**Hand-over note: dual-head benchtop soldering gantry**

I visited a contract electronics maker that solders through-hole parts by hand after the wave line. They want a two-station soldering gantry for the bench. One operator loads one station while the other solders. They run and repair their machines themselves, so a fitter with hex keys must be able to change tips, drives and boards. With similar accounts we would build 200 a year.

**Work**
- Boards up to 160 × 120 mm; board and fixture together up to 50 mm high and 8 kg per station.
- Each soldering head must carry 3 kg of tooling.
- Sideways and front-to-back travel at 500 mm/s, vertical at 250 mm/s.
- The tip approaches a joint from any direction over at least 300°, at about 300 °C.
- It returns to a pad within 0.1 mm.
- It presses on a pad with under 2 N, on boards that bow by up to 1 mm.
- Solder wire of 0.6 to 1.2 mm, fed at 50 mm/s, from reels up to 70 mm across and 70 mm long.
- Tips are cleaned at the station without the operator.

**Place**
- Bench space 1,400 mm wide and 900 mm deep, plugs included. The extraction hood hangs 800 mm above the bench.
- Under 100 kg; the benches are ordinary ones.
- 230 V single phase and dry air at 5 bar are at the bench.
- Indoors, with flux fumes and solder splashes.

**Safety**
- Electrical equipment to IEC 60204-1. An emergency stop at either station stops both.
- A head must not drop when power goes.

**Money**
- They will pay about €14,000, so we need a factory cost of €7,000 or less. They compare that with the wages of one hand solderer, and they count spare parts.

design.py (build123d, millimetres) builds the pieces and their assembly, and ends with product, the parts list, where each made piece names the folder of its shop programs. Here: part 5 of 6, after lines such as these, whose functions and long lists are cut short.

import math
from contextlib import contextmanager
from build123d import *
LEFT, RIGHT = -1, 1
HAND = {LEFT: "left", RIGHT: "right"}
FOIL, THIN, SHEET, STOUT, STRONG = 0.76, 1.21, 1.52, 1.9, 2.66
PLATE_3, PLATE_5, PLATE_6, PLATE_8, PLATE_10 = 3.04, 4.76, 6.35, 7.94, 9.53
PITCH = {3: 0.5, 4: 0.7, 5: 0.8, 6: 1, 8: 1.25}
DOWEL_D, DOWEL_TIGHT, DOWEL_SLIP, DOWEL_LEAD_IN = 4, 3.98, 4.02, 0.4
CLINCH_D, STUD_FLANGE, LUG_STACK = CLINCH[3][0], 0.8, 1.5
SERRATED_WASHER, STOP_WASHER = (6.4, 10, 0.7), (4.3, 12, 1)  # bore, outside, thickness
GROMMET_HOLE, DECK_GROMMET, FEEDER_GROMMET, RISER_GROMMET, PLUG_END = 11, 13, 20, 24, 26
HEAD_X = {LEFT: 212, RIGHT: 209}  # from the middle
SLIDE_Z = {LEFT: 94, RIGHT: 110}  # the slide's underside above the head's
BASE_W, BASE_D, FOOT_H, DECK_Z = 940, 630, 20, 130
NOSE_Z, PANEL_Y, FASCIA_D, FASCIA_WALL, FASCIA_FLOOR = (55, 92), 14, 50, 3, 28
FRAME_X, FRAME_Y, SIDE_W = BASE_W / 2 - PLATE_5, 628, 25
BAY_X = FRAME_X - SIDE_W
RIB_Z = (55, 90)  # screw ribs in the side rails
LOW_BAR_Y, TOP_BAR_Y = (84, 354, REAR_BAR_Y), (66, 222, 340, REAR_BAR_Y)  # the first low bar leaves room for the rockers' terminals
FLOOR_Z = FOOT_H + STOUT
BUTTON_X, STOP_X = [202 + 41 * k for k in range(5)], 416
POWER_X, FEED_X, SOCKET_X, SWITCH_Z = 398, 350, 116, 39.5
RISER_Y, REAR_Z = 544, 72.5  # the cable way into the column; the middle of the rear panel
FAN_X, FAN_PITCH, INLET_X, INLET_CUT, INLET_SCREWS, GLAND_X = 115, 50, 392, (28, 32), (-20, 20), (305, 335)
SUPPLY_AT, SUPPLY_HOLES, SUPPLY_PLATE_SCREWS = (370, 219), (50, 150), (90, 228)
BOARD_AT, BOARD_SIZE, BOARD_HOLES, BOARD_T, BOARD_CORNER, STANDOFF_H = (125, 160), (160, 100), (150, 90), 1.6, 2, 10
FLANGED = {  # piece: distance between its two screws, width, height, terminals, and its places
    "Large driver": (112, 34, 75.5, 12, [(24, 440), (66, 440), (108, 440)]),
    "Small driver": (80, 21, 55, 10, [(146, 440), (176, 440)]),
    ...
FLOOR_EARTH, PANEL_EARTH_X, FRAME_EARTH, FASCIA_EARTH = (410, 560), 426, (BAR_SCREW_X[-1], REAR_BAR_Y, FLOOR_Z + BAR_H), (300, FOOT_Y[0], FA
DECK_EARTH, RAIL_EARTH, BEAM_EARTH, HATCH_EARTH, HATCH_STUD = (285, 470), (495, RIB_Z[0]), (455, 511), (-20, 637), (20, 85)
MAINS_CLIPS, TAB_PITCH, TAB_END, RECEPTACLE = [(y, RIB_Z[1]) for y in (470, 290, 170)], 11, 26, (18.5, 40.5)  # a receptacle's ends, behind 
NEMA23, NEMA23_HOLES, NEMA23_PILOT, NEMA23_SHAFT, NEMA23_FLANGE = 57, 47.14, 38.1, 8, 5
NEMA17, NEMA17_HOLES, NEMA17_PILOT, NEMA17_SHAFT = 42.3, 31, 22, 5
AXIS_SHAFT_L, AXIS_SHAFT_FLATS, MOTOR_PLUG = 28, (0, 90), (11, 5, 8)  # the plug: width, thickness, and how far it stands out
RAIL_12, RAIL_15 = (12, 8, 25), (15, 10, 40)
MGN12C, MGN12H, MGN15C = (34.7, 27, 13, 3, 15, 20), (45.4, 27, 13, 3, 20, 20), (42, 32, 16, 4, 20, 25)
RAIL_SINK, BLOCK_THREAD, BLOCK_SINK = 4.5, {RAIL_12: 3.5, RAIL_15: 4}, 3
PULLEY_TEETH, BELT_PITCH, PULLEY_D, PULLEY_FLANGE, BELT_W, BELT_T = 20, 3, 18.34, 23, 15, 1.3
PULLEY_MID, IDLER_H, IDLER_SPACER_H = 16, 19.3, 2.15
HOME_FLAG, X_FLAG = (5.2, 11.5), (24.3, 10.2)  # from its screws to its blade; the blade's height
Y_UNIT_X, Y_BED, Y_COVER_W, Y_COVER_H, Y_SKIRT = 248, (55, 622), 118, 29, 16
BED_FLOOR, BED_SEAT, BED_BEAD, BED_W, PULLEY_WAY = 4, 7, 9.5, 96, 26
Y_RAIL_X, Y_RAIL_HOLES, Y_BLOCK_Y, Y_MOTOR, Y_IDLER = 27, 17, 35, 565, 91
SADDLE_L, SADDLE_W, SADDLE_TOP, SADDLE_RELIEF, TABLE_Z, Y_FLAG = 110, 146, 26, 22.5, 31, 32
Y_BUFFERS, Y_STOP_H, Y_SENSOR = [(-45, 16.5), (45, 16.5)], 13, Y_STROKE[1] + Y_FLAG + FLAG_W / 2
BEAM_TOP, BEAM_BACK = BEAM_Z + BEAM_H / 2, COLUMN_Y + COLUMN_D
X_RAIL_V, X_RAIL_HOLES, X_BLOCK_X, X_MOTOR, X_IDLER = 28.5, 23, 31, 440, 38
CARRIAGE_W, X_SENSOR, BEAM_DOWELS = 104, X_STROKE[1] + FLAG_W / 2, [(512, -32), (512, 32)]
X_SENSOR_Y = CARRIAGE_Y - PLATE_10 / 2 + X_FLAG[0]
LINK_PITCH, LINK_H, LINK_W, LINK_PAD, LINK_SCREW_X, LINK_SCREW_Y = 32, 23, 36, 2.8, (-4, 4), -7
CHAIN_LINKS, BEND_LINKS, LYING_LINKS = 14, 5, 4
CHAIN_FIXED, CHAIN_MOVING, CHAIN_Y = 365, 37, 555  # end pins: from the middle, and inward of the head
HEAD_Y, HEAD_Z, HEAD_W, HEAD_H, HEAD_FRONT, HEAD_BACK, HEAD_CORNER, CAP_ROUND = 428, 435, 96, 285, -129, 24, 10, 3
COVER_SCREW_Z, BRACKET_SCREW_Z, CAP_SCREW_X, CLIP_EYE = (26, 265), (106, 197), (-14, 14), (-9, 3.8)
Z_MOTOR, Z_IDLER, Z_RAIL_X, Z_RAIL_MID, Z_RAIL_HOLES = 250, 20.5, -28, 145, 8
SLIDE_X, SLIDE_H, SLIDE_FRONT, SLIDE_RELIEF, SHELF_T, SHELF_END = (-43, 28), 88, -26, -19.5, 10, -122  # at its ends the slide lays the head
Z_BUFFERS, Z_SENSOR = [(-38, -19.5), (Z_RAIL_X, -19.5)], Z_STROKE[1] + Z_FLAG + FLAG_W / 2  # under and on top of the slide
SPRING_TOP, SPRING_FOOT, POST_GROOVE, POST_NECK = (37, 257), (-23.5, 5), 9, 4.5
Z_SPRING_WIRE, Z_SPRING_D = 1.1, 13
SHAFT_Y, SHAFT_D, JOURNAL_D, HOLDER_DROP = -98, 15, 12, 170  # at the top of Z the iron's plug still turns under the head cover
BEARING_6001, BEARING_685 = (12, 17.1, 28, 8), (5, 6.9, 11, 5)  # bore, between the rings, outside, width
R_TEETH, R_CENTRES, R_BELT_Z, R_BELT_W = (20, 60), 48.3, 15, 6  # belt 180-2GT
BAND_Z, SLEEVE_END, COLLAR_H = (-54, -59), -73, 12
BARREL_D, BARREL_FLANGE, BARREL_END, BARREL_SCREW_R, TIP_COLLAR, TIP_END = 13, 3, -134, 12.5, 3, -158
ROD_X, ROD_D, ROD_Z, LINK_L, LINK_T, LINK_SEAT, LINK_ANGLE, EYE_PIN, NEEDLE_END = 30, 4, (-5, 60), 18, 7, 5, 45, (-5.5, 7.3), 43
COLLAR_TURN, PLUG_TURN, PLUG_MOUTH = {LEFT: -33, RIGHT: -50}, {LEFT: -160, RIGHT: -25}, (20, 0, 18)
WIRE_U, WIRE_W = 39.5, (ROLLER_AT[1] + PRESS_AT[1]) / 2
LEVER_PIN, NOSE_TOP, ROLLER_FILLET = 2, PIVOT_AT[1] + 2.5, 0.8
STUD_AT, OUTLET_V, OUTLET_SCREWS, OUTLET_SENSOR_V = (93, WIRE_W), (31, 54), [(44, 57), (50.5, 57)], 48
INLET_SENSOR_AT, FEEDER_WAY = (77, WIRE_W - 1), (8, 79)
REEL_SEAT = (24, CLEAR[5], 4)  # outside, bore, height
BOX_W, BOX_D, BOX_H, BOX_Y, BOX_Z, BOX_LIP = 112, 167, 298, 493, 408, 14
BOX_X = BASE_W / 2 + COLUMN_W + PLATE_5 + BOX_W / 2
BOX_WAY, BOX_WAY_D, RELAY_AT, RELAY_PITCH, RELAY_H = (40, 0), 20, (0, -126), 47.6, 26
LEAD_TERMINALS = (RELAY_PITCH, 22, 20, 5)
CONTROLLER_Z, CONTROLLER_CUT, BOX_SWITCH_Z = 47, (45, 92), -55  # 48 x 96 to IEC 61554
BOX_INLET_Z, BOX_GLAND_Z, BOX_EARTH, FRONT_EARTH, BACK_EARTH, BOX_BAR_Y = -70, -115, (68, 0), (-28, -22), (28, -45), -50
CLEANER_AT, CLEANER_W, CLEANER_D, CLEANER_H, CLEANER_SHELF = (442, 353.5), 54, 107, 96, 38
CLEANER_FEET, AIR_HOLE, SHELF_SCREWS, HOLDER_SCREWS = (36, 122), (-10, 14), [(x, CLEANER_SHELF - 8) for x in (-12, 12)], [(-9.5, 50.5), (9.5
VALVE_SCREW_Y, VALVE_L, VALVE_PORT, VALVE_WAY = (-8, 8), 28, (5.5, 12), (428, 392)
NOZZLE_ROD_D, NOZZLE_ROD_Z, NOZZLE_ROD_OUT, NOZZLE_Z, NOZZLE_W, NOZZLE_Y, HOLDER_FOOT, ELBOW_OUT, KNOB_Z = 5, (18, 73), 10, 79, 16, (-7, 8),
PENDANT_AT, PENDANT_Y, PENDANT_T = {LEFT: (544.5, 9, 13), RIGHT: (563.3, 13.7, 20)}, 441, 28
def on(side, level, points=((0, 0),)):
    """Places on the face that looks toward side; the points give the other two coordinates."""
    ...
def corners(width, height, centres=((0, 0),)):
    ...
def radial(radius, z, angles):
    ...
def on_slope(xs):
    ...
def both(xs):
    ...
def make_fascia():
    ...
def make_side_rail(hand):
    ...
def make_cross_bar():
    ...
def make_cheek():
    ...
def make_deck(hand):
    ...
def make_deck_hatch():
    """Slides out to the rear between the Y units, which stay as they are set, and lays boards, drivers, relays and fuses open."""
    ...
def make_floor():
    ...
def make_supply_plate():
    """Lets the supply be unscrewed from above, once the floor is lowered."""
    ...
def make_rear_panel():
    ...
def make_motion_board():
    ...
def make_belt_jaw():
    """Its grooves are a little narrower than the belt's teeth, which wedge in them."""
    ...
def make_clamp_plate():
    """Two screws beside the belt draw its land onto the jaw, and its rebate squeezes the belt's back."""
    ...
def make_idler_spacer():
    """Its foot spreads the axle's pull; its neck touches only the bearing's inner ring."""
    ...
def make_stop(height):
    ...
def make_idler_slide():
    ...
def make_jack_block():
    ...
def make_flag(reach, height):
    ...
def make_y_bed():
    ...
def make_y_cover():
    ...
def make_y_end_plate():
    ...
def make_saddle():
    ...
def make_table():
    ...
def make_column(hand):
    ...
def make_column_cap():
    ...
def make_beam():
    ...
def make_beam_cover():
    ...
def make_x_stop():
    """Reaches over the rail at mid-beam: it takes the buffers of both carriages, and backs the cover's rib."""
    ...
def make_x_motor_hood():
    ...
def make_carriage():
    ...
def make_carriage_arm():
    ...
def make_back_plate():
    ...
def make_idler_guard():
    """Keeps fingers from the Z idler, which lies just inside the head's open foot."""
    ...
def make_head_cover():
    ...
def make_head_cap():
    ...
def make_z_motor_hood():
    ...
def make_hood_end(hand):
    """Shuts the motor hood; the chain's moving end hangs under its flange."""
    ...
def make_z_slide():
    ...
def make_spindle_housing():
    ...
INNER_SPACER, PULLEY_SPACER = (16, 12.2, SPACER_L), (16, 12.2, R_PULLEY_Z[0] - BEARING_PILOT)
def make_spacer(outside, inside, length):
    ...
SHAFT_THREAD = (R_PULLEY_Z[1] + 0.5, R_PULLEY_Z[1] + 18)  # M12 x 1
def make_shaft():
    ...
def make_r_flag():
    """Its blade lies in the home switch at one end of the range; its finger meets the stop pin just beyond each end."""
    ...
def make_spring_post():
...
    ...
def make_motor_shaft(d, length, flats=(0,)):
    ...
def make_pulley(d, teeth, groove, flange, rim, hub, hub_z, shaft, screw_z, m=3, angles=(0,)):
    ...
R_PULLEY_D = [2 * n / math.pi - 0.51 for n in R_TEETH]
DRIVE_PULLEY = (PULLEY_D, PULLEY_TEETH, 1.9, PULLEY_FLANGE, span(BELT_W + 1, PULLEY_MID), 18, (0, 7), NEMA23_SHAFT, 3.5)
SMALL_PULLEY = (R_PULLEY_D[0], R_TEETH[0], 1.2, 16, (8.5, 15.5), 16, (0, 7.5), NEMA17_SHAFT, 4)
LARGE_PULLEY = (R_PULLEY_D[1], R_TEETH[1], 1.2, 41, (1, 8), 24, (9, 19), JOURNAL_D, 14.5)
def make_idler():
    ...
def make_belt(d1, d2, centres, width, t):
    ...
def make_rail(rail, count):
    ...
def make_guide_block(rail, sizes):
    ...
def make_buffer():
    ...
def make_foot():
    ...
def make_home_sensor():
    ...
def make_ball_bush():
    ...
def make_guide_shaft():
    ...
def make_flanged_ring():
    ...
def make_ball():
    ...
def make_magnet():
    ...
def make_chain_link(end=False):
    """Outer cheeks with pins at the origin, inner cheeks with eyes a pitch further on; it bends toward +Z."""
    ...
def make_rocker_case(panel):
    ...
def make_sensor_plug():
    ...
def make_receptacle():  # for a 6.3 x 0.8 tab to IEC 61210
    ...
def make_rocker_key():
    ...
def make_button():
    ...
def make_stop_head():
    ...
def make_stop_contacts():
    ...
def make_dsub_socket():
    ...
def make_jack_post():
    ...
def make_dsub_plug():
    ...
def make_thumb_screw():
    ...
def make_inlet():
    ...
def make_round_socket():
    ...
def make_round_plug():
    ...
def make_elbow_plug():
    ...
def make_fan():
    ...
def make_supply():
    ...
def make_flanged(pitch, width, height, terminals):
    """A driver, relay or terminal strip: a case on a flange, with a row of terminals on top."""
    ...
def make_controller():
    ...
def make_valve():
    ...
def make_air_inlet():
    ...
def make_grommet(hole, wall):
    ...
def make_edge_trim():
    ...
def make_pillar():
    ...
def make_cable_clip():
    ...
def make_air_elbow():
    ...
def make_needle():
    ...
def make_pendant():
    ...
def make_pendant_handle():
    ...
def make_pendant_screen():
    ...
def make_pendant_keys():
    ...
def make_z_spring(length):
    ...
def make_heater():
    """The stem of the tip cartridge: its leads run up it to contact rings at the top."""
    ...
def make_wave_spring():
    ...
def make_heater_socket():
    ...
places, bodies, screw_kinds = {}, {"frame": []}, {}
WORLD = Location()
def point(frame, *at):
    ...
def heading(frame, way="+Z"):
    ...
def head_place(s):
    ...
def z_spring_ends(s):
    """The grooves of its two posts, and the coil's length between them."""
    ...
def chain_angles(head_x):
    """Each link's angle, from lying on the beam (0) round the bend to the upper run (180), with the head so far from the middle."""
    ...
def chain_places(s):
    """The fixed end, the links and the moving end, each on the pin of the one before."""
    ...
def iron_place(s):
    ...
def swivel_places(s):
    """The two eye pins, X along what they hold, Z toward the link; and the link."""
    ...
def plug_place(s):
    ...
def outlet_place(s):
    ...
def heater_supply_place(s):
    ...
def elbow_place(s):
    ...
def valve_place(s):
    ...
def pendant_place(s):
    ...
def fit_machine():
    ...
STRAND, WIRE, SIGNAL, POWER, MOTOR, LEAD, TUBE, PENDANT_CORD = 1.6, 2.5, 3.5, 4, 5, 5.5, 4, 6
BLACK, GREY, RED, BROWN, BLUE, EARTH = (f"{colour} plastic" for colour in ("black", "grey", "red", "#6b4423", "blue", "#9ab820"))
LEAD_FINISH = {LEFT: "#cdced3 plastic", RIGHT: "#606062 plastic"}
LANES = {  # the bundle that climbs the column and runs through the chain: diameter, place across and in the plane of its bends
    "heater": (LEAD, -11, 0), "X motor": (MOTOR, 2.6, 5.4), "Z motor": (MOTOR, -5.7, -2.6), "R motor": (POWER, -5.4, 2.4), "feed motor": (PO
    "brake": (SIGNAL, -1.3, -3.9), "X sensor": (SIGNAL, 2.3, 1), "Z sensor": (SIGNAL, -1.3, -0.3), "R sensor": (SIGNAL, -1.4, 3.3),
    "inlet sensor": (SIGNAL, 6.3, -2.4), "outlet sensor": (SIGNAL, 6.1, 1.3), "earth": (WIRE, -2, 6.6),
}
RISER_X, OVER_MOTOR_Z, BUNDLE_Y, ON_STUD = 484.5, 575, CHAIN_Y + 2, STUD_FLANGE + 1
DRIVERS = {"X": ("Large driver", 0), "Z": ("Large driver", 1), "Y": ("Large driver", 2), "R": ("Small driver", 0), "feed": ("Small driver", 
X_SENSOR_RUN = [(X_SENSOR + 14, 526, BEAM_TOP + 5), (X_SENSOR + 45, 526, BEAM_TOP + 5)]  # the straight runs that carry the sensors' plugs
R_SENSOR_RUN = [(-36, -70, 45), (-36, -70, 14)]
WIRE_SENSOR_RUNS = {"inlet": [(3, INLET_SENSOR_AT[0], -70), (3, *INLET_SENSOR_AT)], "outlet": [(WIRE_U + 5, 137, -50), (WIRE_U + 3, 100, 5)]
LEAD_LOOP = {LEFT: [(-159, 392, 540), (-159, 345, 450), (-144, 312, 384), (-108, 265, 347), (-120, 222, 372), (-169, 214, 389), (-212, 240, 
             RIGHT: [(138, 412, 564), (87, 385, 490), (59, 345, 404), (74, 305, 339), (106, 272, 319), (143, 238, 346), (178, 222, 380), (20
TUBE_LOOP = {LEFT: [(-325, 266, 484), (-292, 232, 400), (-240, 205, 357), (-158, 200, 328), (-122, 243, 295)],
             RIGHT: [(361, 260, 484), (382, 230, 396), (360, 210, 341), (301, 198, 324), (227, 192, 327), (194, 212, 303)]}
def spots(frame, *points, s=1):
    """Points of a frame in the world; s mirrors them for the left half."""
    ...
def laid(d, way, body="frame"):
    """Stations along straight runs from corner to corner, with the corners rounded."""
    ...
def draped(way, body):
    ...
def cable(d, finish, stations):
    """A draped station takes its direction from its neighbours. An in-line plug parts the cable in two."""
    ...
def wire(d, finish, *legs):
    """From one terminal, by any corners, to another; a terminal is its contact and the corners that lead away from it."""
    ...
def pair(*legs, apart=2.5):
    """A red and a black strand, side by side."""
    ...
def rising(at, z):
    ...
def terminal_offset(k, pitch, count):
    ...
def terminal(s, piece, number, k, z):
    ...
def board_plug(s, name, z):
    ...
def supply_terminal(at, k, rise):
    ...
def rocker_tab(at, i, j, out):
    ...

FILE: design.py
def motor_plug(piece, number, out, beside=0):
    return spots(places[piece][number] * MOTOR_SOCKETS[piece], (beside, 0, MOTOR_PLUG[2]), (beside, 0, MOTOR_PLUG[2] + out))

def wire_earths(s):
    """Each earth wire has a way of its own on the bar, and a lug of its own at the other end."""
    supply, z, lug = Pos(s * SUPPLY_AT[0], SUPPLY_AT[1], FLOOR_Z + PLATE_3), 52, LUG_STACK
    (fx, fy, fz), (ax, ay, az), (dx, dy), (ry, rz), (bx, by), (x, y) = FRAME_EARTH, FASCIA_EARTH, DECK_EARTH, RAIL_EARTH, BEAM_EARTH, FLOOR_EARTH
    ways = [
        spots(WORLD, (420, 400, z), (420, 360, 60), (420, 170, 60), s=s) + supply_terminal(supply, -2, 38)[::-1],
        spots(WORLD, (434, 440, 46), (434, LOW_BAR_Y[0], 46), (ax + 24, LOW_BAR_Y[0], 50), (ax + 24, ay + 6, 44), (ax + 18, ay, az + lug), (ax + 4, ay, az + lug), s=s),
        spots(WORLD, (BAY_X - 25, ry - 24, rz), (BAY_X - lug, ry - 24, rz), (BAY_X - lug, ry - 4, rz), s=s),
        spots(WORLD, (dx + 30, dy, 70), (dx + 30, dy, DECK_Z - PLATE_6 - lug), (dx + 4, dy, DECK_Z - PLATE_6 - lug), s=s),
        climb(s, "earth")[:3] + spots(WORLD, (bx, RISER_Y - 2, OVER_MOTOR_Z - 6), (bx, RISER_Y - 4, BEAM_TOP + 6), (bx, by + 4, BEAM_TOP + lug), s=s),
        spots(WORLD, (x - 28, y, z), (x - 24, y, FLOOR_Z + ON_STUD), (x - 4, y, FLOOR_Z + ON_STUD), s=s),
        spots(WORLD, (INLET_X, 568, 62), (INLET_X, FRAME_Y + SHEET - 40, 62), s=s),
        spots(WORLD, (PANEL_EARTH_X, 580, 48), (PANEL_EARTH_X, FRAME_Y - ON_STUD, z), (PANEL_EARTH_X, FRAME_Y - ON_STUD, REAR_Z - 4), s=s),
        spots(WORLD, (fx, fy - 26, fz + 6), (fx, fy - 4, fz + lug), s=s),
    ]
    for k, way in enumerate(ways):
        wire(WIRE, EARTH, terminal(s, "Earth bar", 0, k, z), way[::-1])
    if s == RIGHT:  # the hatch's strap
        (x, y), (u, z), under = HATCH_EARTH, HATCH_STUD, DECK_Z - PLATE_6 - lug
        wire(WIRE, EARTH, spots(WORLD, (x + 4, y, under), (u, y, under)), spots(WORLD, (u, FRAME_Y + SHEET + ON_STUD, z + 4)))


def wire_base(s):
    def via(*points):
        return spots(WORLD, *points, s=s)

    def strip(k, z):
        return terminal(s, "Terminal strip", 0, k, z)

    def relay(number, k, z):
        return terminal(s, "Stop relay", number, k, z)

    def safety(k, z=97):
        return terminal(s, "Safety relay", 0, k, z)

    def fuse(k, z):
        return terminal(s, "Fuse block", 0, k, z)

    supply, inlet_y = Pos(s * SUPPLY_AT[0], SUPPLY_AT[1], FLOOR_Z + PLATE_3), FRAME_Y + SHEET - 40
    power, feed, socket = on("-Y", PANEL_Y, [(s * x, SWITCH_Z) for x in (POWER_X, FEED_X, SOCKET_X)])
    for k, (i, colour) in enumerate(((-1, BROWN), (1, BLUE))):
        x, (u, z) = POWER_X + TAB_PITCH / 2 * s * i, (BAY_X - CLIP_EYE[1], RIB_Z[1] - CLIP_EYE[0] + i * WIRE / 2)
        wire(WIRE, colour, via((x - 6, inlet_y, 80), (x - 6, 574, 80), (x, 556, 96), (u, 505, z), (u, 140, z), (x, 100, 75)), rocker_tab(power, i, 1, 52))
        wire(WIRE, colour, rocker_tab(power, i, -1, 51), via((x + 8 * s * i, 65, 60), (x - 20, 95, 68)), supply_terminal(supply, k - 4, 46 + 3 * k))
    wire(3, RED, supply_terminal(supply, 3, 56), strip(0, 70))
    wire(3, BLACK, supply_terminal(supply, 0, 52), strip(3, 66))
    wire(3, RED, strip(1, 93), relay(0, 2, 93))
    wire(3, RED, relay(0, 3, 90), relay(1, 3, 90))
    wire(3, RED, relay(1, 2, 89), fuse(1, 89))
    wire(3, BLACK, strip(4, 66), fuse(2, 66))
    wire(POWER, BLACK, strip(2, 62), board_plug(s, "power", 62))
    wire(SIGNAL, BLACK, fuse(0, 68), via((138, 215, 68)), board_plug(s, "relay", 68))
    wire(SIGNAL, BLACK, strip(9, 97), safety(7))
    for k, (axis, driver) in enumerate(DRIVERS.items()):
        x, top = FLANGED[driver[0]][-1][driver[1]][0], FLOOR_Z + FLANGED[driver[0]][2]
        wire(POWER, BLACK, fuse(3 + k, 86 - 4 * k), via((126 + 5 * k, 345, 86 - 4 * k), (x, 376, top + 20)), terminal(s, *driver, 4, top + 20))
        wire(POWER, GREY, board_plug(s, f"{axis} driver", 50), via((194 + 4 * k, 222, 50), (194 + 4 * k, 350, 50), (x, 372, top + 15)), terminal(s, *driver, 1, top + 15))
    wire(MOTOR, BLACK, terminal(s, *DRIVERS["Y"], -2, 118), via((120, 535, 108), (140, Y_MOTOR, 62)), motor_plug("Axis motor", s == RIGHT, 25))
    wire(SIGNAL, GREY, board_plug(s, "Y sensor", 55), via((Y_UNIT_X, 215, 50)), rising(via((Y_UNIT_X, Y_SENSOR, DECK_Z + BED_FLOOR))[0], 50))
    for k, at in enumerate(on_slope(sorted(s * x for x in BUTTON_X))):
        pair(spots(at, (0, 0, -28), (0, 0, -58 - 3 * k)), board_plug(s, f"button {k + 1}", 62))
    stop = on_slope([s * STOP_X])[0]
    wire(POWER, GREY, spots(stop, (0, 6, -43), (0, 6, -56)), via((STOP_X - 20, 95, 80), (60, 200, 92)), safety(0))
    wire(SIGNAL, GREY, spots(on_slope([s * BUTTON_X[0]])[0], (0, 4, -28), (0, 4, -45)), via((150, 100, 86), (30, 190, 92)), safety(1))
    wire(SIGNAL, GREY, safety(2, 99), via((45, 200, 86)), board_plug(s, "stop", 80))
    for number in (0, 1):  # coil and mirror contact
        wire(SIGNAL, GREY, safety(4 + number), relay(number, 5, 95))
    wire(SIGNAL, GREY, safety(6), via((215, 325, 92), (290, 440, REAR_Z), (GLAND_X[0] - 3, 550, REAR_Z)), via((GLAND_X[0] - 3, FRAME_Y + SHEET - 8, REAR_Z)))
    if s == RIGHT:  # each stop button lies in the other half's circuit too
        wire(POWER, GREY, *(spots(at, (0, -4, -43), (0, -4, -75)) for at in on_slope(both([STOP_X]))))
    for i, colour in ((-1, RED), (1, BLACK)):
        wire(STRAND, colour, rocker_tab(feed, i, 1, 74 + i), via((215, 88 + i, 47)), [at + Vector(1.25 * i, 0, 0) for at in board_plug(s, "feed rocker", 50 + i)])
    wire(SIGNAL, GREY, spots(socket, (0, 0, -9), (0, 0, -20), (0, 12, -38)), board_plug(s, "pendant", 52))
    pair(board_plug(s, "fan", 68), via((218, 215, 58), (218, 360, 52), (200, 570, 46)), via((FAN_X + 18, FRAME_Y - 20, 46), (FAN_X + 18, 585, 46)))
    wire(SIGNAL, GREY, board_plug(s, "alarm", 71), via((226, 215, 58), (226, 360, 56), (280, 500, REAR_Z - 16), (GLAND_X[0], 560, REAR_Z - 16)), via((GLAND_X[0], FRAME_Y + SHEET - 8, REAR_Z), (GLAND_X[0], 595, REAR_Z)))
    x, y = VALVE_WAY
    valve = valve_place(s)
    wire(SIGNAL, BLACK, board_plug(s, "valve", 74), via((235, 215, 76), (x - 3, y, 90), (x - 3, y, DECK_Z + 20)), spots(valve, (20, s * 10, 16)))
    port_x = abs(point(valve, VALVE_PORT[0], 0, 0)[0])
    wire(TUBE, "clear", via((GLAND_X[1], FRAME_Y + SHEET - 10, REAR_Z), (GLAND_X[1], 590, REAR_Z), (360, 555, 102), (port_x, y + 40, 102), (port_x, y, 102)),
         via((port_x, CLEANER_AT[1] + VALVE_L / 2 - 2, DECK_Z + VALVE_PORT[1]), (port_x, y, DECK_Z + VALVE_PORT[1])))


def climb(s, name):
    """The corners of one cable from the base, up the column, over the X motor and into the chain."""
    _, a, b = LANES[name]
    y, x, z, mouth = RISER_Y + a, RISER_X - b, OVER_MOTOR_Z - b, BEAM_TOP + LINK_PAD + LINK_H / 2 - b
    return spots(WORLD, (415 - a, y, REAR_Z + b), (x, y, REAR_Z + b), (x, y, z), (452 - b / 2, y, z), (428 - b / 2, y + 1, mouth - 3), (408, BUNDLE_Y + a, mouth), (392, BUNDLE_Y + a, mouth), s=s)


def through_chain(s, name, start, tail):
    """Stations from start through every link; then by the corners of tail (outward, y, z) on the head, the first being only how far outward."""
    d, a, b = LANES[name]
    links = [(f"chain {HAND[s]} {k + 1}" if k >= LYING_LINKS else "frame", *spots(at, (LINK_PITCH / 2, -s * (BUNDLE_Y - CHAIN_Y + a), -b)), Vector(heading(at, "+X")))
             for k, at in enumerate(chain_places(s)[1:-1])]
    y, z = BUNDLE_Y + a - HEAD_Y, point(chain_places(s)[-1])[2] + b - HEAD_Z
    way = [(LINK_PITCH / 2 - CHAIN_MOVING, y, z), (tail[0], y, z)]
    for corner in tail[1:]:
        way.append(tuple(before if c is None else c for c, before in zip(corner, way[-1])))
    return laid(d, start) + links + laid(d, spots(head_place(s), *way, s=s), f"head {HAND[s]}")


def wire_head(s):
    head, slide, at, carried = f"head {HAND[s]}", f"slide {HAND[s]}", head_place(s), head_place(s) * Pos(0, 0, SLIDE_Z[s])

    def from_base(name):
        _, a, b = LANES[name]
        if not name.endswith("motor"):
            return board_plug(s, name, 64 + b) + spots(WORLD, (225, 215 + a, 66 + b), (385 - a, 366 + a, 66 + b), (385 - a, 505, REAR_Z + b), s=s) + climb(s, name)
        piece, number = DRIVERS[name.split()[0]]
        x, z = FLANGED[piece][-1][number][0], FLOOR_Z + FLANGED[piece][2] + 21
        return terminal(s, piece, number, -2, z) + spots(WORLD, (x, 526 + a, z), (300, 526 + a, z), s=s) + climb(s, name)

    def on_feeder(*points):
        return [tuple(p) for p in spots(feeder_place(RIGHT), *points)]

    def on_head(plug):
        return [(s * x, y, z) for x, y, z in (p - at.position for p in plug[::-1])]

    over = spots(WORLD, (X_MOTOR, RISER_Y + 4, BEAM_TOP + 18), (X_MOTOR + 22, BEAM_BACK + 14, BEAM_TOP + 12), (X_MOTOR + 64, BEAM_BACK + 14, BEAM_TOP), s=s)
    wire(MOTOR, BLACK, from_base("X motor")[:-3], over, motor_plug("Axis motor", 2 + (s == RIGHT), 21))
    x, y, z = X_SENSOR_RUN[1]
    wire(SIGNAL, GREY, from_base("X sensor")[:-4], spots(WORLD, (X_SENSOR, X_SENSOR_Y + 6.7, z), (X_SENSOR, y, z), (x, y, z), (x - 1, RISER_Y + 5, z + 3), (x - 1, RISER_Y + 7, OVER_MOTOR_Z - 5), s=s))
    tails = {
        "Z motor": [25.5, (None, 92, None), *on_head(motor_plug("Brake motor", -1, 20, -2 * s))],
        "brake": [34.5, (None, 100, None), *on_head(motor_plug("Brake motor", -1, 20, 3 * s))],
        "Z sensor": [31, (None, 85, None), (29, 74, Z_SENSOR), (0, 50, None), (None, 0, None)],
        "feed motor": [52, (None, 50, None), *on_feeder((13, 81, -55)), *on_head(motor_plug("Feed motor", -1, 16))],
        "inlet sensor": [56, (None, 54, None), *on_feeder(*WIRE_SENSOR_RUNS["inlet"], (WIRE_U - 23.5, *INLET_SENSOR_AT))],
        "outlet sensor": [59, (None, 56, None), *on_feeder(*WIRE_SENSOR_RUNS["outlet"], (WIRE_U, OUTLET_SENSOR_V, 5), (WIRE_U, OUTLET_SENSOR_V, WIRE_W - 23.5))],
    }
    r_plug = [tuple(p - carried.position) for p in motor_plug("R motor", -1, 20)[::-1]]
    for name, tail in tails.items():
        cable(LANES[name][0], GREY if "sensor" in name else BLACK, through_chain(s, name, from_base(name), tail))
    for name, u, side, end in (("R motor", 35.2, 1, [(39, -72, 20), *r_plug]), ("R sensor", 39, -1, [*R_SENSOR_RUN, (-33, SHAFT_Y + 3.2, 14)])):
        d = LANES[name][0]
        loop = draped(spots(at, (s * 15 - side * 10, -60, 270), (-side * 15, -108, 248)), head) + draped(spots(carried, (side * 25, -100, 85)), slide)
        cable(d, GREY if "sensor" in name else BLACK, through_chain(s, name, from_base(name), [u, (None, -10, None)]) + loop + laid(d, spots(carried, *end), slide))


def wire_box(s):
    box, supply = Pos(s * BOX_X, BOX_Y, BOX_Z), heater_supply_place(s)
    switch, back = box * on("-Y", -BOX_D / 2 - SHEET, [(0, BOX_SWITCH_Z)])[0], BOX_D / 2 + SHEET

    def via(*points):
        return spots(box, *points, s=s)

    def controller(u, z, out):
        return via((u, 62 - back, z), (u, 62 - back + out, z))

    def relay(y, u):
        return via((SHEET + RELAY_H - BOX_W / 2, y, RELAY_AT[1]), (u, y, RELAY_AT[1]))

    def bar(k):
        pitch, _, height, count, _ = FLANGED["Earth bar"]
        return via(*((u, BOX_BAR_Y, terminal_offset(k, pitch, count)) for u in (SHEET + height - BOX_W / 2, -27)))

    def lead(k, out=-20):
        pitch, _, height, count = LEAD_TERMINALS
        return via(*((u, terminal_offset(k, pitch, count), -RELAY_AT[1]) for u in (SHEET + height - BOX_W / 2, out)))

    for k, (i, colour) in enumerate(((-1, BROWN), (1, BLUE))):
        wire(WIRE, colour, spots(box, (5.5 * i, back - 40, BOX_INLET_Z + 8), (5.5 * i, 20, BOX_INLET_Z + 8)), rocker_tab(switch, i, 1, 60))
        wire(WIRE, colour, rocker_tab(switch, i, -1, 52), supply_terminal(supply, s * (4 - k), 58))
    stud, panel = SHEET + ON_STUD - BOX_W / 2, BOX_D / 2 - ON_STUD
    wire(WIRE, EARTH, bar(0), via((-8, back - 40, BOX_INLET_Z - 8), (-8, 20, BOX_INLET_Z - 8)))
    u, z = FRONT_EARTH
    wire(WIRE, EARTH, bar(1), via((u, -panel, z - 4), (u, -panel, z - 26), (u, -58, z - 26)))
    u, z = BACK_EARTH
    wire(WIRE, EARTH, bar(2), via((u, panel, z + 4), (u, panel, z + 20), (-20, 55, z + 20)))
    wire(WIRE, EARTH, bar(3), via((-25, 20, -50)), supply_terminal(supply, s * 2, 62))
    for k, u, z in ((4, stud, -1), (5, -stud, 1)):
        wire(WIRE, EARTH, bar(k), via((u, BOX_EARTH[0], 4 * z), (u, BOX_EARTH[0], 24 * z), (-27, BOX_EARTH[0] - 4, 24 * z)))
    wire(WIRE, EARTH, bar(9), via((-27, -40, 100)), lead(0))  # the tip's earth
    wire(SIGNAL, GREY, controller(-4, 80, 18), lead(1, -10))  # the thermocouple
    wire(3, BLACK, supply_terminal(supply, -s, 46), lead(4, 0))
    wire(SIGNAL, GREY, relay(-4, -4), via((-3, back - 8, BOX_GLAND_Z), (-3, 45, BOX_GLAND_Z)))  # the relay's input returns through the safety relay
    wire(POWER, BLACK, supply_terminal(supply, -s * 2, 40), controller(14, 12, 42))
    wire(3, RED, supply_terminal(supply, -s * 4, 42), relay(12, 6))
    wire(SIGNAL, GREY, controller(-16, 12, 14), relay(-12, -16))
    wire(3, RED, relay(4, -12), lead(3, -14))
    wire(SIGNAL, GREY, controller(6, 70, 55), via((18, 34, -60)), via((0, back - 8, BOX_GLAND_Z), (0, 45, BOX_GLAND_Z)))
    wire(POWER, BLACK, via((0, back + PLUG_END, BOX_GLAND_Z), (0, back + 45, BOX_GLAND_Z)), spots(WORLD, (RISER_X + 12, 625, BOX_Z + BOX_GLAND_Z), (RISER_X + 12, 675, REAR_Z), s=s),
         spots(WORLD, (GLAND_X[0], FRAME_Y + SHEET + PLUG_END, REAR_Z), (GLAND_X[0], 675, REAR_Z), s=s))
    u, y, z = -HEAD_W / 2 - CLIP_EYE[1], PLATE_10 / 2 + CLIP_EYE[0], BRACKET_SCREW_Z[1]
    start = lead(2, -4) + via((-4, BOX_WAY[0], 70), (-4, BOX_WAY[0], -0.5), (RISER_X - BOX_X, BOX_WAY[0], -0.5)) + climb(s, "heater")[2:]
    to_clip = through_chain(s, "heater", start, [8, (None, None, z + 27), (-38, None, None), (None, 55, None), (u, 28, None), (None, y, None), (None, None, z - 8)])
    loop, plug = spots(WORLD, *LEAD_LOOP[s]), plug_place(s)
    cable(LEAD, LEAD_FINISH[s], to_clip + draped(loop[:2], f"head {HAND[s]}") + draped(loop[2:-3], f"slide {HAND[s]}") + draped(loop[-3:], f"iron {HAND[s]}")
          + [(f"iron {HAND[s]}", *spots(plug, PLUG_MOUTH), Vector(heading(plug, "-X")))])


def lay_cables(s):
    wire_earths(s)
    wire_base(s)
    wire_head(s)
    wire_box(s)
    head, iron, outlet, needle, loop = f"head {HAND[s]}", f"iron {HAND[s]}", outlet_place(s), swivel_places(s)[1], spots(WORLD, *TUBE_LOOP[s])
    cable(TUBE, "white plastic", laid(TUBE, spots(outlet, (0, 0, 12), (0, 0, 30)), head) + draped(loop[:1], head) + draped(loop[1:-2], f"slide {HAND[s]}") + draped(loop[-2:], iron)
          + laid(TUBE, spots(needle, (NEEDLE_END + 3, 0, 0), (NEEDLE_END - 9, 0, 0)), iron))  # PTFE: leads the solder wire to the needle
    cable(POWER, "white rubber", laid(POWER, spots(iron_place(s), (0, 0, SLEEVE_END + 20), (0, 0, -8)), iron))  # silicone: from the heater to its socket
    cleaner, port = Pos(s * CLEANER_AT[0], CLEANER_AT[1] - CLEANER_D / 2, DECK_Z), VALVE_PORT
    x, z = AIR_HOLE
    cable(TUBE, "clear", laid(TUBE, spots(elbow_place(s), (14, 0, ELBOW_OUT), (24, 0, ELBOW_OUT))) + draped(spots(cleaner, (s * 17, -28, 36), (s * 7 - 6, -33, 14)), "frame")
          + [("frame", *spots(cleaner, (x, 0, z)), Vector(0, 1, 0))] + laid(TUBE, spots(valve_place(s), (port[0], -s * 18, port[1]), (port[0], -s * 12, port[1]))))
    bench, back, under = PENDANT_CORD / 2, Vector(0, 1, 0), FOOT_H - 4
    cable(PENDANT_CORD, "black rubber", [("frame", Vector(s * SOCKET_X, PANEL_Y - 43, SWITCH_Z), -back), ("frame", Vector(s * (SOCKET_X + 16), -49, (SWITCH_Z + under) / 2), Vector(s, 0, -0.7))]
          + laid(PENDANT_CORD, spots(WORLD, (SOCKET_X + 32, -29, under), (SOCKET_X + 32, 70, under), (SOCKET_X + 32, 220, bench), (400, 540, bench), (550, 540, bench), s=s)
                 + spots(pendant_place(s), (0, PENDANT_T + 30, 20), (0, PENDANT_T, 20))))


# ---------------------------------------------------------------- The product

PROFILE, MILLED, FOLDED = (("aluminium " + grade, "aluminium") for grade in ("6063-T6", "6061-T6", "5052-H32"))
PAINTED, STAINLESS, STRIP = ("steel DC01", "#cfcfcf paint"), ("stainless steel 303", "stainless steel"), ("stainless steel 304", "stainless steel")
AXIS_MOTOR = "stepper motor NEMA 23 x 76, 1.8 degrees, 2.0 N m, 24 V 3 A, shaft 8 x 28 with two flats"
BRAKE_MOTOR = "stepper motor NEMA 23 x 56 with power-off brake, 1.2 N m, 24 V 2.8 A"
R_MOTOR = "stepper motor NEMA 17 x 40, 0.42 N m, 24 V 1.5 A"
WIRE_MOTOR = "stepper motor NEMA 17 x 34, 0.3 N m, 24 V 1.3 A"
IDLER = "idler pulley HTD 3M, 20 teeth, on two shielded ball bearings"
Z_SPRING = f"tension spring {Z_SPRING_WIRE} x {Z_SPRING_D}, 60 coils, free length 89, 0.15 N/mm"
POWER_SWITCH, FEED_SWITCH, BOX_SWITCH = (f"rocker switch KCD4 250 V 16 A, {kind}" for kind in ("lit red", "green", "lit red, for thin panels"))
PENDANT = "teach pendant with screen and keypad, RS-232"
CARTRIDGE = "soldering tip cartridge 24 V 150 W, iron-plated and tinned copper point, heater and thermocouple built in"
FLOAT_GUIDE = "flanged linear ball bushing LMH8L on a 60 HRC shaft 8 h5 x 60, matched for light preload"
FEED_BEARING = "flanged ball bearing F685ZZ, 5 x 11 x 5"


def male(d, start, end, pitch=None):
    return [{"male": True, "d": d, "pitch": pitch or PITCH[d], "from": [0, 0, start], "to": [0, 0, end]}]


def female(d, mouths, depth, pitch=None):
    return [{"male": False, "d": d, "pitch": pitch or PITCH[d], "from": point(at), "to": point(at, 0, 0, -depth)} for at in mouths]


def hub_thread(pulley, m=3, angles=(0,)):
    hub, _, shaft, z = pulley[-4:]
    return female(m, radial(hub / 2, z, angles), (hub - shaft) / 2)


def block_threads(rail, sizes):
    return female(3, on("+Z", sizes[2], corners(*sizes[4:])), BLOCK_THREAD[rail])


NEMA17_THREADS = female(3, on("+Z", 0, corners(NEMA17_HOLES, NEMA17_HOLES)), 5)
SUPPLY_THREADS = female(4, on("-Z", 0, corners(*SUPPLY_HOLES)), 5.5)


def made(folder, stock, threads=None):
    return {"folder": folder, "material": stock[0], "finish": stock[1], **({"threads": threads} if threads else {})}


def bought(name, material=None, finish=None, grams=None, threads=None):
    words = {"bought": name, "material": material, "finish": finish or material, "grams": grams, "threads": threads}
    return {word: value for word, value in words.items() if value}


def copies(name, piece):
    return [at * piece for at in places[name]]


def traverse(start, end, seconds, **also):
    count, steps = math.ceil(abs(end - start) / 16), []
    for n in range(1, count + 1):
        move = {}
        for s, hand in HAND.items():
            x = move[f"X {hand}"] = start + (end - start) * n / count
            move.update({f"{axis} {hand}": a + (b - a) * n / count for axis, (a, b) in also.items()})
            swing = [now - posed for now, posed in zip(chain_angles(HEAD_X[s] + x), chain_angles(HEAD_X[s]))]
            move.update({f"chain {hand} {k + 1}": round(swing[k] - swing[k - 1], 2) for k in range(LYING_LINKS, CHAIN_LINKS - 1) if k != CHAIN_LINKS // 2})
        steps.append({"move": move, "seconds": seconds / count, "steady": True})
    return steps


def together(seconds, **axes):
    return {"move": {f"{axis} {hand}": to[s] if isinstance(to, dict) else to for axis, to in axes.items() for s, hand in HAND.items()}, "seconds": seconds}


def solder(fed):
    down = {s: round(DECK_Z + TABLE_Z + PLATE_10 + BOARD_T - point(iron_place(s), 0, 0, TIP_END)[2], 1) for s in HAND}
    return [together(0.4, Z=down), together(0.4, feed=fed + 20), together(0.3, Z=20, feed=fed)]


if __name__ == "__main__":
    fit_machine()
    assembly = Compound(children=[
        *copies("Fascia", make_fascia()),  # Fascia
        *copies("Side rail left", make_side_rail(LEFT)),  # Side rail left
        *copies("Side rail right", make_side_rail(RIGHT)),  # Side rail right
        *copies("Cross bar", make_cross_bar()),  # Cross bar
        *copies("Cheek", make_cheek()),  # Cheek
        *copies("Deck left", make_deck(LEFT)),  # Deck left
        *copies("Deck right", make_deck(RIGHT)),  # Deck right
        *copies("Deck hatch", make_deck_hatch()),  # Deck hatch
        *copies("Floor", make_floor()),  # Floor
        *copies("Rear panel", make_rear_panel()),  # Rear panel
        *copies("Motion board", make_motion_board()),  # Motion board
        *copies("Belt jaw", make_belt_jaw()),  # Belt jaw
        *copies("Clamp plate", make_clamp_plate()),  # Clamp plate
        *copies("Idler spacer", make_idler_spacer()),  # Idler spacer
        *copies("X stop", make_x_stop()),  # X stop
        *copies("Y stop", make_stop(Y_STOP_H)),  # Y stop
        *copies("Z stop", make_stop(-SLIDE_FRONT)),  # Z stop
        *copies("Idler slide", make_idler_slide()),  # Idler slide
        *copies("Jack block", make_jack_block()),  # Jack block
        *copies("Home flag", make_flag(*HOME_FLAG)),  # Home flag
        *copies("X flag", make_flag(*X_FLAG)),  # X flag
        *copies("Y bed", make_y_bed()),  # Y bed
        *copies("Y cover", make_y_cover()),  # Y cover
        *copies("Y end plate", make_y_end_plate()),  # Y end plate
        *copies("Saddle", make_saddle()),  # Saddle
        *copies("Table", make_table()),  # Table
        *copies("Column left", make_column(LEFT)),  # Column left
        *copies("Column right", make_column(RIGHT)),  # Column right
        *copies("Column cap", make_column_cap()),  # Column cap
        *copies("Beam", make_beam()),  # Beam
        *copies("Beam cover", make_beam_cover()),  # Beam cover
        *copies("X motor hood", make_x_motor_hood()),  # X motor hood
        *copies("Carriage", make_carriage()),  # Carriage
        *copies("Carriage arm", make_carriage_arm()),  # Carriage arm
        *copies("Back plate", make_back_plate()),  # Back plate
        *copies("Head cover", make_head_cover()),  # Head cover
        *copies("Head cap", make_head_cap()),  # Head cap
        *copies("Z motor hood", make_z_motor_hood()),  # Z motor hood
        *copies("Hood end left", make_hood_end(LEFT)),  # Hood end left
        *copies("Hood end right", make_hood_end(RIGHT)),  # Hood end right
        *copies("Z slide", make_z_slide()),  # Z slide
        *copies("Spindle housing", make_spindle_housing()),  # Spindle housing
        *copies("Inner spacer", make_spacer(*INNER_SPACER)),  # Inner spacer
        *copies("Pulley spacer", make_spacer(*PULLEY_SPACER)),  # Pulley spacer
        *copies("Shaft", make_shaft()),  # Shaft
        *copies("R flag", make_r_flag()),  # R flag
        *copies("Spring post", make_spring_post()),  # Spring post
        *copies("Shaft clamp", make_shaft_clamp()),  # Shaft clamp
        *copies("Bush plate", make_bush_plate()),  # Bush plate
        *copies("Float block", make_float_block()),  # Float block
        *copies("Float spring", make_coil(*FLOAT_SPRING)),  # Float spring
        *copies("Angle bracket", make_angle_bracket()),  # Angle bracket
        *copies("Sleeve", make_sleeve()),  # Sleeve
        *copies("Sleeve cap", make_sleeve_cap()),  # Sleeve cap
        *copies("Barrel", make_barrel()),  # Barrel
        *copies("Tip nut", make_tip_nut()),  # Tip nut
        *copies("Collar", make_collar()),  # Collar
        *copies("Guide rod", make_rod(ROD_D, ROD_Z)),  # Guide rod
        *copies("Swivel link", make_swivel_link()),  # Swivel link
        *copies("Eye pin", make_eye_pin()),  # Eye pin
        *copies("Feeder bracket left", make_feeder_bracket(LEFT)),  # Feeder bracket left
        *copies("Feeder bracket right", make_feeder_bracket(RIGHT)),  # Feeder bracket right
        *copies("Feeder base", make_feeder_base()),  # Feeder base
        *copies("Feeder inner plate left", make_feeder_inner_plate(LEFT)),  # Feeder inner plate left
        *copies("Feeder inner plate right", make_feeder_inner_plate(RIGHT)),  # Feeder inner plate right
        *copies("Feeder wall", make_feeder_wall()),  # Feeder wall
        *copies("Feeder outer plate", make_feeder_outer_plate()),  # Feeder outer plate
        *copies("Feeder lid left", make_feeder_lid(LEFT)),  # Feeder lid left
        *copies("Feeder lid right", make_feeder_lid(RIGHT)),  # Feeder lid right
        *copies("Feeder apron left", make_feeder_apron(LEFT)),  # Feeder apron left
        *copies("Feeder apron right", make_feeder_apron(RIGHT)),  # Feeder apron right
        *copies("Drive gear", make_drive_gear()),  # Drive gear
        *copies("Feed shaft", make_feed_shaft()),  # Feed shaft

        *copies("Feed roller", make_feed_roller()),  # Feed roller
        *copies("Roller gear", make_roller_gear()),  # Roller gear
        *copies("Rocker", make_rocker()),  # Rocker
        *copies("Cam shaft", make_cam_shaft()),  # Cam shaft
        *copies("Lever", make_lever()),  # Lever
        *copies("Spring bar", make_spring_bar()),  # Spring bar
        *copies("Feed spring", make_coil(*FEED_SPRING)),  # Feed spring
        *copies("Detent spring", make_coil(*DETENT_SPRING)),  # Detent spring
        *copies("Outlet block", make_outlet_block()),  # Outlet block
        *copies("Outlet fitting", make_outlet_fitting()),  # Outlet fitting
        *copies("Guide stud", make_guide_stud()),  # Guide stud
        *copies("Reel post", make_reel_post()),  # Reel post
        *copies("Reel seat", make_spacer(*REEL_SEAT)),  # Reel seat
        *copies("Box shell", make_box_shell()),  # Box shell
        *copies("Box lid", make_box_lid()),  # Box lid
        *copies("Box front", make_box_front()),  # Box front
        *copies("Box back", make_box_back()),  # Box back
        *copies("Box spacer", make_box_spacer()),  # Box spacer
        *copies("Cleaner shell", make_cleaner_shell()),  # Cleaner shell
        *copies("Cleaner shelf", make_cleaner_shelf()),  # Cleaner shelf
        *copies("Bin", make_bin()),  # Bin
        *copies("Knob", make_knob()),  # Knob
        *copies("Rod holder", make_rod_holder()),  # Rod holder
        *copies("Nozzle rod", make_rod(NOZZLE_ROD_D, NOZZLE_ROD_Z)),  # Nozzle rod
        *copies("Nozzle", make_nozzle()),  # Nozzle
        *copies("Supply plate", make_supply_plate()),  # Supply plate
        *copies("Idler guard", make_idler_guard()),  # Idler guard
        *copies("Axis motor", make_motor("Axis motor", NEMA23, 76)),  # Axis motor
        *copies("Axis motor shaft", make_motor_shaft(NEMA23_SHAFT, AXIS_SHAFT_L, AXIS_SHAFT_FLATS)),  # Axis motor shaft
        *copies("Brake motor", make_motor("Brake motor", NEMA23, 56, 34)),  # Brake motor
        *copies("Brake motor shaft", make_motor_shaft(NEMA23_SHAFT, AXIS_SHAFT_L, AXIS_SHAFT_FLATS)),  # Brake motor shaft
        *copies("R motor", make_motor("R motor", NEMA17, 40)),  # R motor
        *copies("R motor shaft", make_motor_shaft(NEMA17_SHAFT, 18)),  # R motor shaft
        *copies("Feed motor", make_motor("Feed motor", NEMA17, 34)),  # Feed motor
        *copies("Feed motor shaft", make_motor_shaft(NEMA17_SHAFT, 18)),  # Feed motor shaft
        *copies("Drive pulley", make_pulley(*DRIVE_PULLEY, 4, AXIS_SHAFT_FLATS)),  # Drive pulley
        *copies("Small pulley", make_pulley(*SMALL_PULLEY)),  # Small pulley
        *copies("Large pulley", make_pulley(*LARGE_PULLEY)),  # Large pulley
        *copies("Idler", make_idler()),  # Idler
        *copies("Idler bearings", make_ring(5.05, 11, IDLER_H - 2 * IDLER_SPACER_H)),  # Idler bearings
        *copies("X belt", make_belt(PULLEY_D, PULLEY_D, X_MOTOR - X_IDLER, BELT_W, BELT_T)),  # X belt
        *copies("Y belt", make_belt(PULLEY_D, PULLEY_D, Y_MOTOR - Y_IDLER, BELT_W, BELT_T)),  # Y belt
        *copies("Z belt", make_belt(PULLEY_D, PULLEY_D, Z_MOTOR - Z_IDLER, BELT_W, BELT_T)),  # Z belt
        *copies("R belt", make_belt(*R_PULLEY_D, R_CENTRES, R_BELT_W, 0.7)),  # R belt
        *copies("X rail", make_rail(RAIL_15, X_RAIL_HOLES)),  # X rail
        *copies("X block", make_guide_block(RAIL_15, MGN15C)),  # X block
        *copies("Y rail", make_rail(RAIL_12, Y_RAIL_HOLES)),  # Y rail
        *copies("Y block", make_guide_block(RAIL_12, MGN12C)),  # Y block
        *copies("Z rail", make_rail(RAIL_12, Z_RAIL_HOLES)),  # Z rail
        *copies("Z block", make_guide_block(RAIL_12, MGN12H)),  # Z block
        *copies("Buffer", make_buffer()),  # Buffer
        *copies("Foot", make_foot()),  # Foot
        *copies("Home sensor", make_home_sensor()),  # Home sensor
        *copies("Wire sensor", make_rod(4, (0, 22))),  # Wire sensor
        *copies("Bearing 6001 outer", make_ring(*BEARING_6001[1:])),  # Bearing 6001 outer
        *copies("Bearing 6001 inner", make_ring(*BEARING_6001[:2], BEARING_6001[3])),  # Bearing 6001 inner
        *copies("Bearing 685 outer", make_flanged_ring()),  # Bearing 685 outer
        *copies("Bearing 685 inner", make_ring(*BEARING_685[:2], BEARING_685[3])),  # Bearing 685 inner
        *copies("Shaft nut", make_shaft_nut()),  # Shaft nut
        *copies("Wave spring", make_wave_spring()),  # Wave spring
        *copies("Z spring left", make_z_spring(z_spring_ends(LEFT)[2])),  # Z spring left
        *copies("Z spring right", make_z_spring(z_spring_ends(RIGHT)[2])),  # Z spring right
        *copies("Ball bush", make_ball_bush()),  # Ball bush
        *copies("Guide shaft", make_guide_shaft()),  # Guide shaft
        *copies("Stop washer", make_ring(*STOP_WASHER)),  # Stop washer
        *copies("Slide screw", make_shoulder_screw(4, 6.5, 3, 4, (7, 3))),  # Slide screw
        *copies("Detent ball", make_ball()),  # Detent ball
        *copies("Magnet", make_magnet()),  # Magnet
        *copies("Roller axle", make_shoulder_screw(5, 20, 4, 8, (9, 4))),  # Roller axle
        *copies("Rocker pin", make_rod(DOWEL_D, (0, 40))),  # Rocker pin
        *copies("Dowel 4x12", make_rod(DOWEL_D, (0, 12))),  # Dowel 4x12
        *copies("Dowel 4x20", make_rod(DOWEL_D, (0, 20))),  # Dowel 4x20
        *copies("Dowel 4x10", make_rod(DOWEL_D, (0, 10))),  # Dowel 4x10
        *copies("Dowel 4x24", make_rod(DOWEL_D, (0, 24))),  # Dowel 4x24
        *copies("Chain link", make_chain_link()),  # Chain link
        *copies("Chain end", make_chain_link(end=True)),  # Chain end
        *copies("Heater", make_heater()),  # Heater
        *copies("Tip", make_tip()),  # Tip
        *copies("Heater socket", make_heater_socket()),  # Heater socket
        *copies("Round socket", make_round_socket()),  # Round socket
        *copies("Socket nut", make_nut(12, 15, 3)),  # Socket nut
        *copies("Round plug", make_round_plug()),  # Round plug
        *copies("Elbow plug", make_elbow_plug()),  # Elbow plug
        *copies("Needle", make_needle()),  # Needle
        *copies("Button", make_button()),  # Button
        *copies("Button nut", make_nut(19, 22, 3)),  # Button nut
        *copies("Stop button", make_stop_head()),  # Stop button
        *copies("Stop contacts", make_stop_contacts()),  # Stop contacts
        *copies("Power switch", make_rocker_case(FASCIA_WALL)),  # Power switch
        *copies("Power switch key", make_rocker_key()),  # Power switch key
        *copies("Feed switch", make_rocker_case(FASCIA_WALL)),  # Feed switch
        *copies("Feed switch key", make_rocker_key()),  # Feed switch key
        *copies("Heater switch", make_rocker_case(SHEET)),  # Heater switch
        *copies("Heater switch key", make_rocker_key()),  # Heater switch key
        *copies("Pendant socket", make_dsub_socket()),  # Pendant socket
        *copies("Jack post", make_jack_post()),  # Jack post
        *copies("Pendant plug", make_dsub_plug()),  # Pendant plug
        *copies("Thumb screw", make_thumb_screw()),  # Thumb screw
        *copies("Mains inlet", make_inlet()),  # Mains inlet
        *copies("Fan", make_fan()),  # Fan
        *copies("Supply", make_supply()),  # Supply
        *copies("Heater supply", make_supply()),  # Heater supply
        *copies("Large driver", make_flanged(*FLANGED["Large driver"][:4])),  # Large driver
        *copies("Small driver", make_flanged(*FLANGED["Small driver"][:4])),  # Small driver
        *copies("Stop relay", make_flanged(*FLANGED["Stop relay"][:4])),  # Stop relay
        *copies("Terminal strip", make_flanged(*FLANGED["Terminal strip"][:4])),  # Terminal strip
        *copies("Safety relay", make_flanged(*FLANGED["Safety relay"][:4])),  # Safety relay
        *copies("Fuse block", make_flanged(*FLANGED["Fuse block"][:4])),  # Fuse block
        *copies("Earth bar", make_flanged(*FLANGED["Earth bar"][:4])),  # Earth bar
        *copies("Lead terminals", make_flanged(*LEAD_TERMINALS)),  # Lead terminals
        *copies("Receptacle", make_receptacle()),  # Receptacle
        *copies("Motor plug", make_motor_plug()),  # Motor plug
        *copies("Sensor plug", make_sensor_plug()),  # Sensor plug
        *copies("Serrated washer", make_ring(*SERRATED_WASHER)),  # Serrated washer
        *copies("Heater relay", make_flanged(RELAY_PITCH, 36, RELAY_H, 4)),  # Heater relay
        *copies("Earth lug", make_ring(4.3, 8, 1)),  # Earth lug
        *copies("Nut M4", make_nut(4, 7, 3.2)),  # Nut M4
        *copies("Toothed washer", make_ring(4.3, 8, 0.5)),  # Toothed washer
        *copies("Earth stud", make_weld_stud()),  # Earth stud
        *copies("Clinch nut M3", make_clinch_nut(3)),  # Clinch nut M3
        *copies("Clinch nut M4", make_clinch_nut(4)),  # Clinch nut M4
        *copies("Lever pin", make_rod(LEVER_PIN, (0, 12))),  # Lever pin
        *copies("Grommet", make_grommet(GROMMET_HOLE, SHEET)),  # Grommet
        *copies("Deck grommet", make_grommet(DECK_GROMMET, PLATE_6)),  # Deck grommet
        *copies("Feeder grommet", make_grommet(FEEDER_GROMMET, STRONG)),  # Feeder grommet
        *copies("Riser grommet", make_grommet(RISER_GROMMET, SIDE_W)),  # Riser grommet
        *copies("Edge trim", make_edge_trim()),  # Edge trim
        *copies("Hood pillar", make_pillar()),  # Hood pillar
        *copies("Cable clip", make_cable_clip()),  # Cable clip
        *copies("Standoff", make_ring(3, CLINCH_D, STANDOFF_H)),  # Standoff
        *copies("Temperature controller", make_controller()),  # Temperature controller
        *copies("Air valve", make_valve()),  # Air valve
        *copies("Air inlet", make_air_inlet()),  # Air inlet
        *copies("Air elbow", make_air_elbow()),  # Air elbow
        *copies("Pendant", make_pendant()),  # Pendant
        *copies("Pendant handle", make_pendant_handle()),  # Pendant handle
        *copies("Pendant screen", make_pendant_screen()),  # Pendant screen
        *copies("Pendant keys", make_pendant_keys()),  # Pendant keys
        *copies("Button screw M3x4", make_button_screw(3, 4)),  # Button screw M3x4
        *copies("Button screw M3x5", make_button_screw(3, 5)),  # Button screw M3x5
        *copies("Button screw M3x6", make_button_screw(3, 6)),  # Button screw M3x6
        *copies("Button screw M3x8", make_button_screw(3, 8)),  # Button screw M3x8
        *copies("Button screw M3x10", make_button_screw(3, 10)),  # Button screw M3x10
        *copies("Button screw M3x12", make_button_screw(3, 12)),  # Button screw M3x12
        *copies("Button screw M4x6", make_button_screw(4, 6)),  # Button screw M4x6
        *copies("Button screw M4x8", make_button_screw(4, 8)),  # Button screw M4x8
        *copies("Button screw M4x10", make_button_screw(4, 10)),  # Button screw M4x10
        *copies("Button screw M4x12", make_button_screw(4, 12)),  # Button screw M4x12
        *copies("Button screw M4x16", make_button_screw(4, 16)),  # Button screw M4x16
        *copies("Button screw M5x16", make_button_screw(5, 16)),  # Button screw M5x16
        *copies("Button screw M5x20", make_button_screw(5, 20)),  # Button screw M5x20
        *copies("Button screw M5x25", make_button_screw(5, 25)),  # Button screw M5x25
        *copies("Button screw M5x30", make_button_screw(5, 30)),  # Button screw M5x30
        *copies("Button screw M5x35", make_button_screw(5, 35)),  # Button screw M5x35
        *copies("Cap screw M3x5", make_cap_screw(3, 5)),  # Cap screw M3x5
        *copies("Cap screw M3x6", make_cap_screw(3, 6)),  # Cap screw M3x6
        *copies("Cap screw M3x10", make_cap_screw(3, 10)),  # Cap screw M3x10
        *copies("Cap screw M3x12", make_cap_screw(3, 12)),  # Cap screw M3x12
        *copies("Cap screw M3x14", make_cap_screw(3, 14)),  # Cap screw M3x14
        *copies("Cap screw M3x16", make_cap_screw(3, 16)),  # Cap screw M3x16
        *copies("Cap screw M3x25", make_cap_screw(3, 25)),  # Cap screw M3x25
        *copies("Cap screw M4x10", make_cap_screw(4, 10)),  # Cap screw M4x10
        *copies("Cap screw M4x12", make_cap_screw(4, 12)),  # Cap screw M4x12
        *copies("Cap screw M4x25", make_cap_screw(4, 25)),  # Cap screw M4x25
        *copies("Cap screw M4x40", make_cap_screw(4, 40)),  # Cap screw M4x40
        *copies("Cap screw M4x50", make_cap_screw(4, 50)),  # Cap screw M4x50
        *copies("Cap screw M5x55", make_cap_screw(5, 55)),  # Cap screw M5x55
        *copies("Cap screw M6x20", make_cap_screw(6, 20)),  # Cap screw M6x20
        *copies("Cap screw M6x25", make_cap_screw(6, 25)),  # Cap screw M6x25
        *copies("Flat screw M3x8", make_flat_screw(3, 8)),  # Flat screw M3x8
        *copies("Flat screw M3x10", make_flat_screw(3, 10)),  # Flat screw M3x10
        *copies("Flat screw M3x12", make_flat_screw(3, 12)),  # Flat screw M3x12
        *copies("Flat screw M4x8", make_flat_screw(4, 8)),  # Flat screw M4x8
        *copies("Flat screw M4x10", make_flat_screw(4, 10)),  # Flat screw M4x10
        *copies("Flat screw M4x12", make_flat_screw(4, 12)),  # Flat screw M4x12
        *copies("Flat screw M4x16", make_flat_screw(4, 16)),  # Flat screw M4x16
        *copies("Set screw M3x3", make_set_screw(3, 3)),  # Set screw M3x3
        *copies("Set screw M3x4", make_set_screw(3, 4)),  # Set screw M3x4
        *copies("Set screw M3x5", make_set_screw(3, 5)),  # Set screw M3x5
        *copies("Set screw M3x6", make_set_screw(3, 6)),  # Set screw M3x6
        *copies("Set screw M4x5", make_set_screw(4, 5)),  # Set screw M4x5
        *copies("Set screw M5x5", make_set_screw(5, 5)),  # Set screw M5x5
        *copies("Set screw M8x10", make_set_screw(8, 10)),  # Set screw M8x10
    ])

    product = {
        "name": "Dual-head benchtop soldering gantry",
        "yearly": 200,
        "pieces": {
            "Fascia": made("fascia", PROFILE),
            "Side rail left": made("side_rail_left", PROFILE),
            "Side rail right": made("side_rail_right", PROFILE),
            "Cross bar": made("cross_bar", PROFILE),
            "Cheek": made("cheek", MILLED),
            "Deck left": made("deck_left", MILLED),
            "Deck right": made("deck_right", MILLED),
            "Deck hatch": made("deck_hatch", MILLED),
            "Floor": made("floor", PAINTED),
            "Rear panel": made("rear_panel", PAINTED),
            "Motion board": made("motion_board", ("FR4", "green plastic")),
            "Belt jaw": made("belt_jaw", MILLED),
            "Clamp plate": made("clamp_plate", MILLED),
            "Idler spacer": made("idler_spacer", STAINLESS),
            "X stop": made("x_stop", MILLED),
            "Y stop": made("y_stop", MILLED),
            "Z stop": made("z_stop", MILLED),
            "Idler slide": made("idler_slide", MILLED),
            "Jack block": made("jack_block", MILLED),
            "Home flag": made("home_flag", STRIP),
            "X flag": made("x_flag", STRIP),
            "Y bed": made("y_bed", PROFILE),
            "Y cover": made("y_cover", PROFILE),
            "Y end plate": made("y_end_plate", MILLED),
            "Saddle": made("saddle", PROFILE),
            "Table": made("table", MILLED),
            "Column left": made("column_left", PROFILE),
            "Column right": made("column_right", PROFILE),
            "Column cap": made("column_cap", MILLED),
            "Beam": made("beam", PROFILE),
            "Beam cover": made("beam_cover", PROFILE),
            "X motor hood": made("x_motor_hood", PAINTED),
            "Carriage": made("carriage", MILLED),
            "Carriage arm": made("carriage_arm", MILLED),
            "Back plate": made("back_plate", MILLED, female(4, on("-Y", 0, [SPRING_TOP]), PLATE_10)),
            "Head cover": made("head_cover", PROFILE),
            "Head cap": made("head_cap", MILLED),
            "Z motor hood": made("z_motor_hood", PROFILE),
            "Hood end left": made("hood_end_left", PAINTED),
            "Hood end right": made("hood_end_right", PAINTED),
            "Z slide": made("z_slide", PROFILE, female(4, on("+X", SLIDE_X[1], [SPRING_FOOT]), 7.5)),
            "Spindle housing": made("spindle_housing", MILLED),
            "Inner spacer": made("inner_spacer", STAINLESS),
            "Pulley spacer": made("pulley_spacer", STAINLESS),
            "Shaft": made("shaft", ("hardened shaft steel", "chrome"), male(JOURNAL_D, *SHAFT_THREAD, 1)),
            "R flag": made("r_flag", STRIP),
            "Spring post": made("spring_post", STAINLESS, male(4, -1.3, -6)),
            "Shaft clamp": made("shaft_clamp", MILLED),
            "Bush plate": made("bush_plate", MILLED),
            "Float block": made("float_block", MILLED),
            "Float spring": made("float_spring", STRIP),
            "Angle bracket": made("angle_bracket", MILLED),
            "Sleeve": made("sleeve", MILLED),
            "Sleeve cap": made("sleeve_cap", MILLED),
            "Barrel": made("barrel", STAINLESS, male(12, BARREL_END + 8, BARREL_END, 1)),
            "Tip nut": made("tip_nut", STAINLESS, female(12, on("+Z", 9), 10.4, 1)),
            "Collar": made("collar", MILLED),
            "Guide rod": made("guide_rod", STAINLESS),
            "Swivel link": made("swivel_link", MILLED),
            "Eye pin": made("eye_pin", STAINLESS),
            "Feeder bracket left": made("feeder_bracket_left", PAINTED),
            "Feeder bracket right": made("feeder_bracket_right", PAINTED),
            "Feeder base": made("feeder_base", MILLED),
            "Feeder inner plate left": made("feeder_inner_plate_left", MILLED),
            "Feeder inner plate right": made("feeder_inner_plate_right", MILLED),
            "Feeder wall": made("feeder_wall", MILLED),
            "Feeder outer plate": made("feeder_outer_plate", MILLED),
            "Feeder lid left": made("feeder_lid_left", FOLDED),
            "Feeder lid right": made("feeder_lid_right", FOLDED),
            "Feeder apron left": made("feeder_apron_left", FOLDED),
            "Feeder apron right": made("feeder_apron_right", FOLDED),
            "Drive gear": made("drive_gear", ("brass C360", "brass")),
            "Feed shaft": made("feed_shaft", STAINLESS),
            "Feed roller": made("feed_roller", ("stainless steel 420", "stainless steel")),
            "Roller gear": made("roller_gear", ("brass C360", "nickel")),
            "Rocker": made("rocker", MILLED),
            "Cam shaft": made("cam_shaft", STAINLESS),
            "Lever": made("lever", ("acetal (POM)", "white plastic")),
            "Spring bar": made("spring_bar", MILLED),
            "Feed spring": made("feed_spring", ("spring steel", "steel")),
            "Detent spring": made("detent_spring", ("spring steel", "steel")),
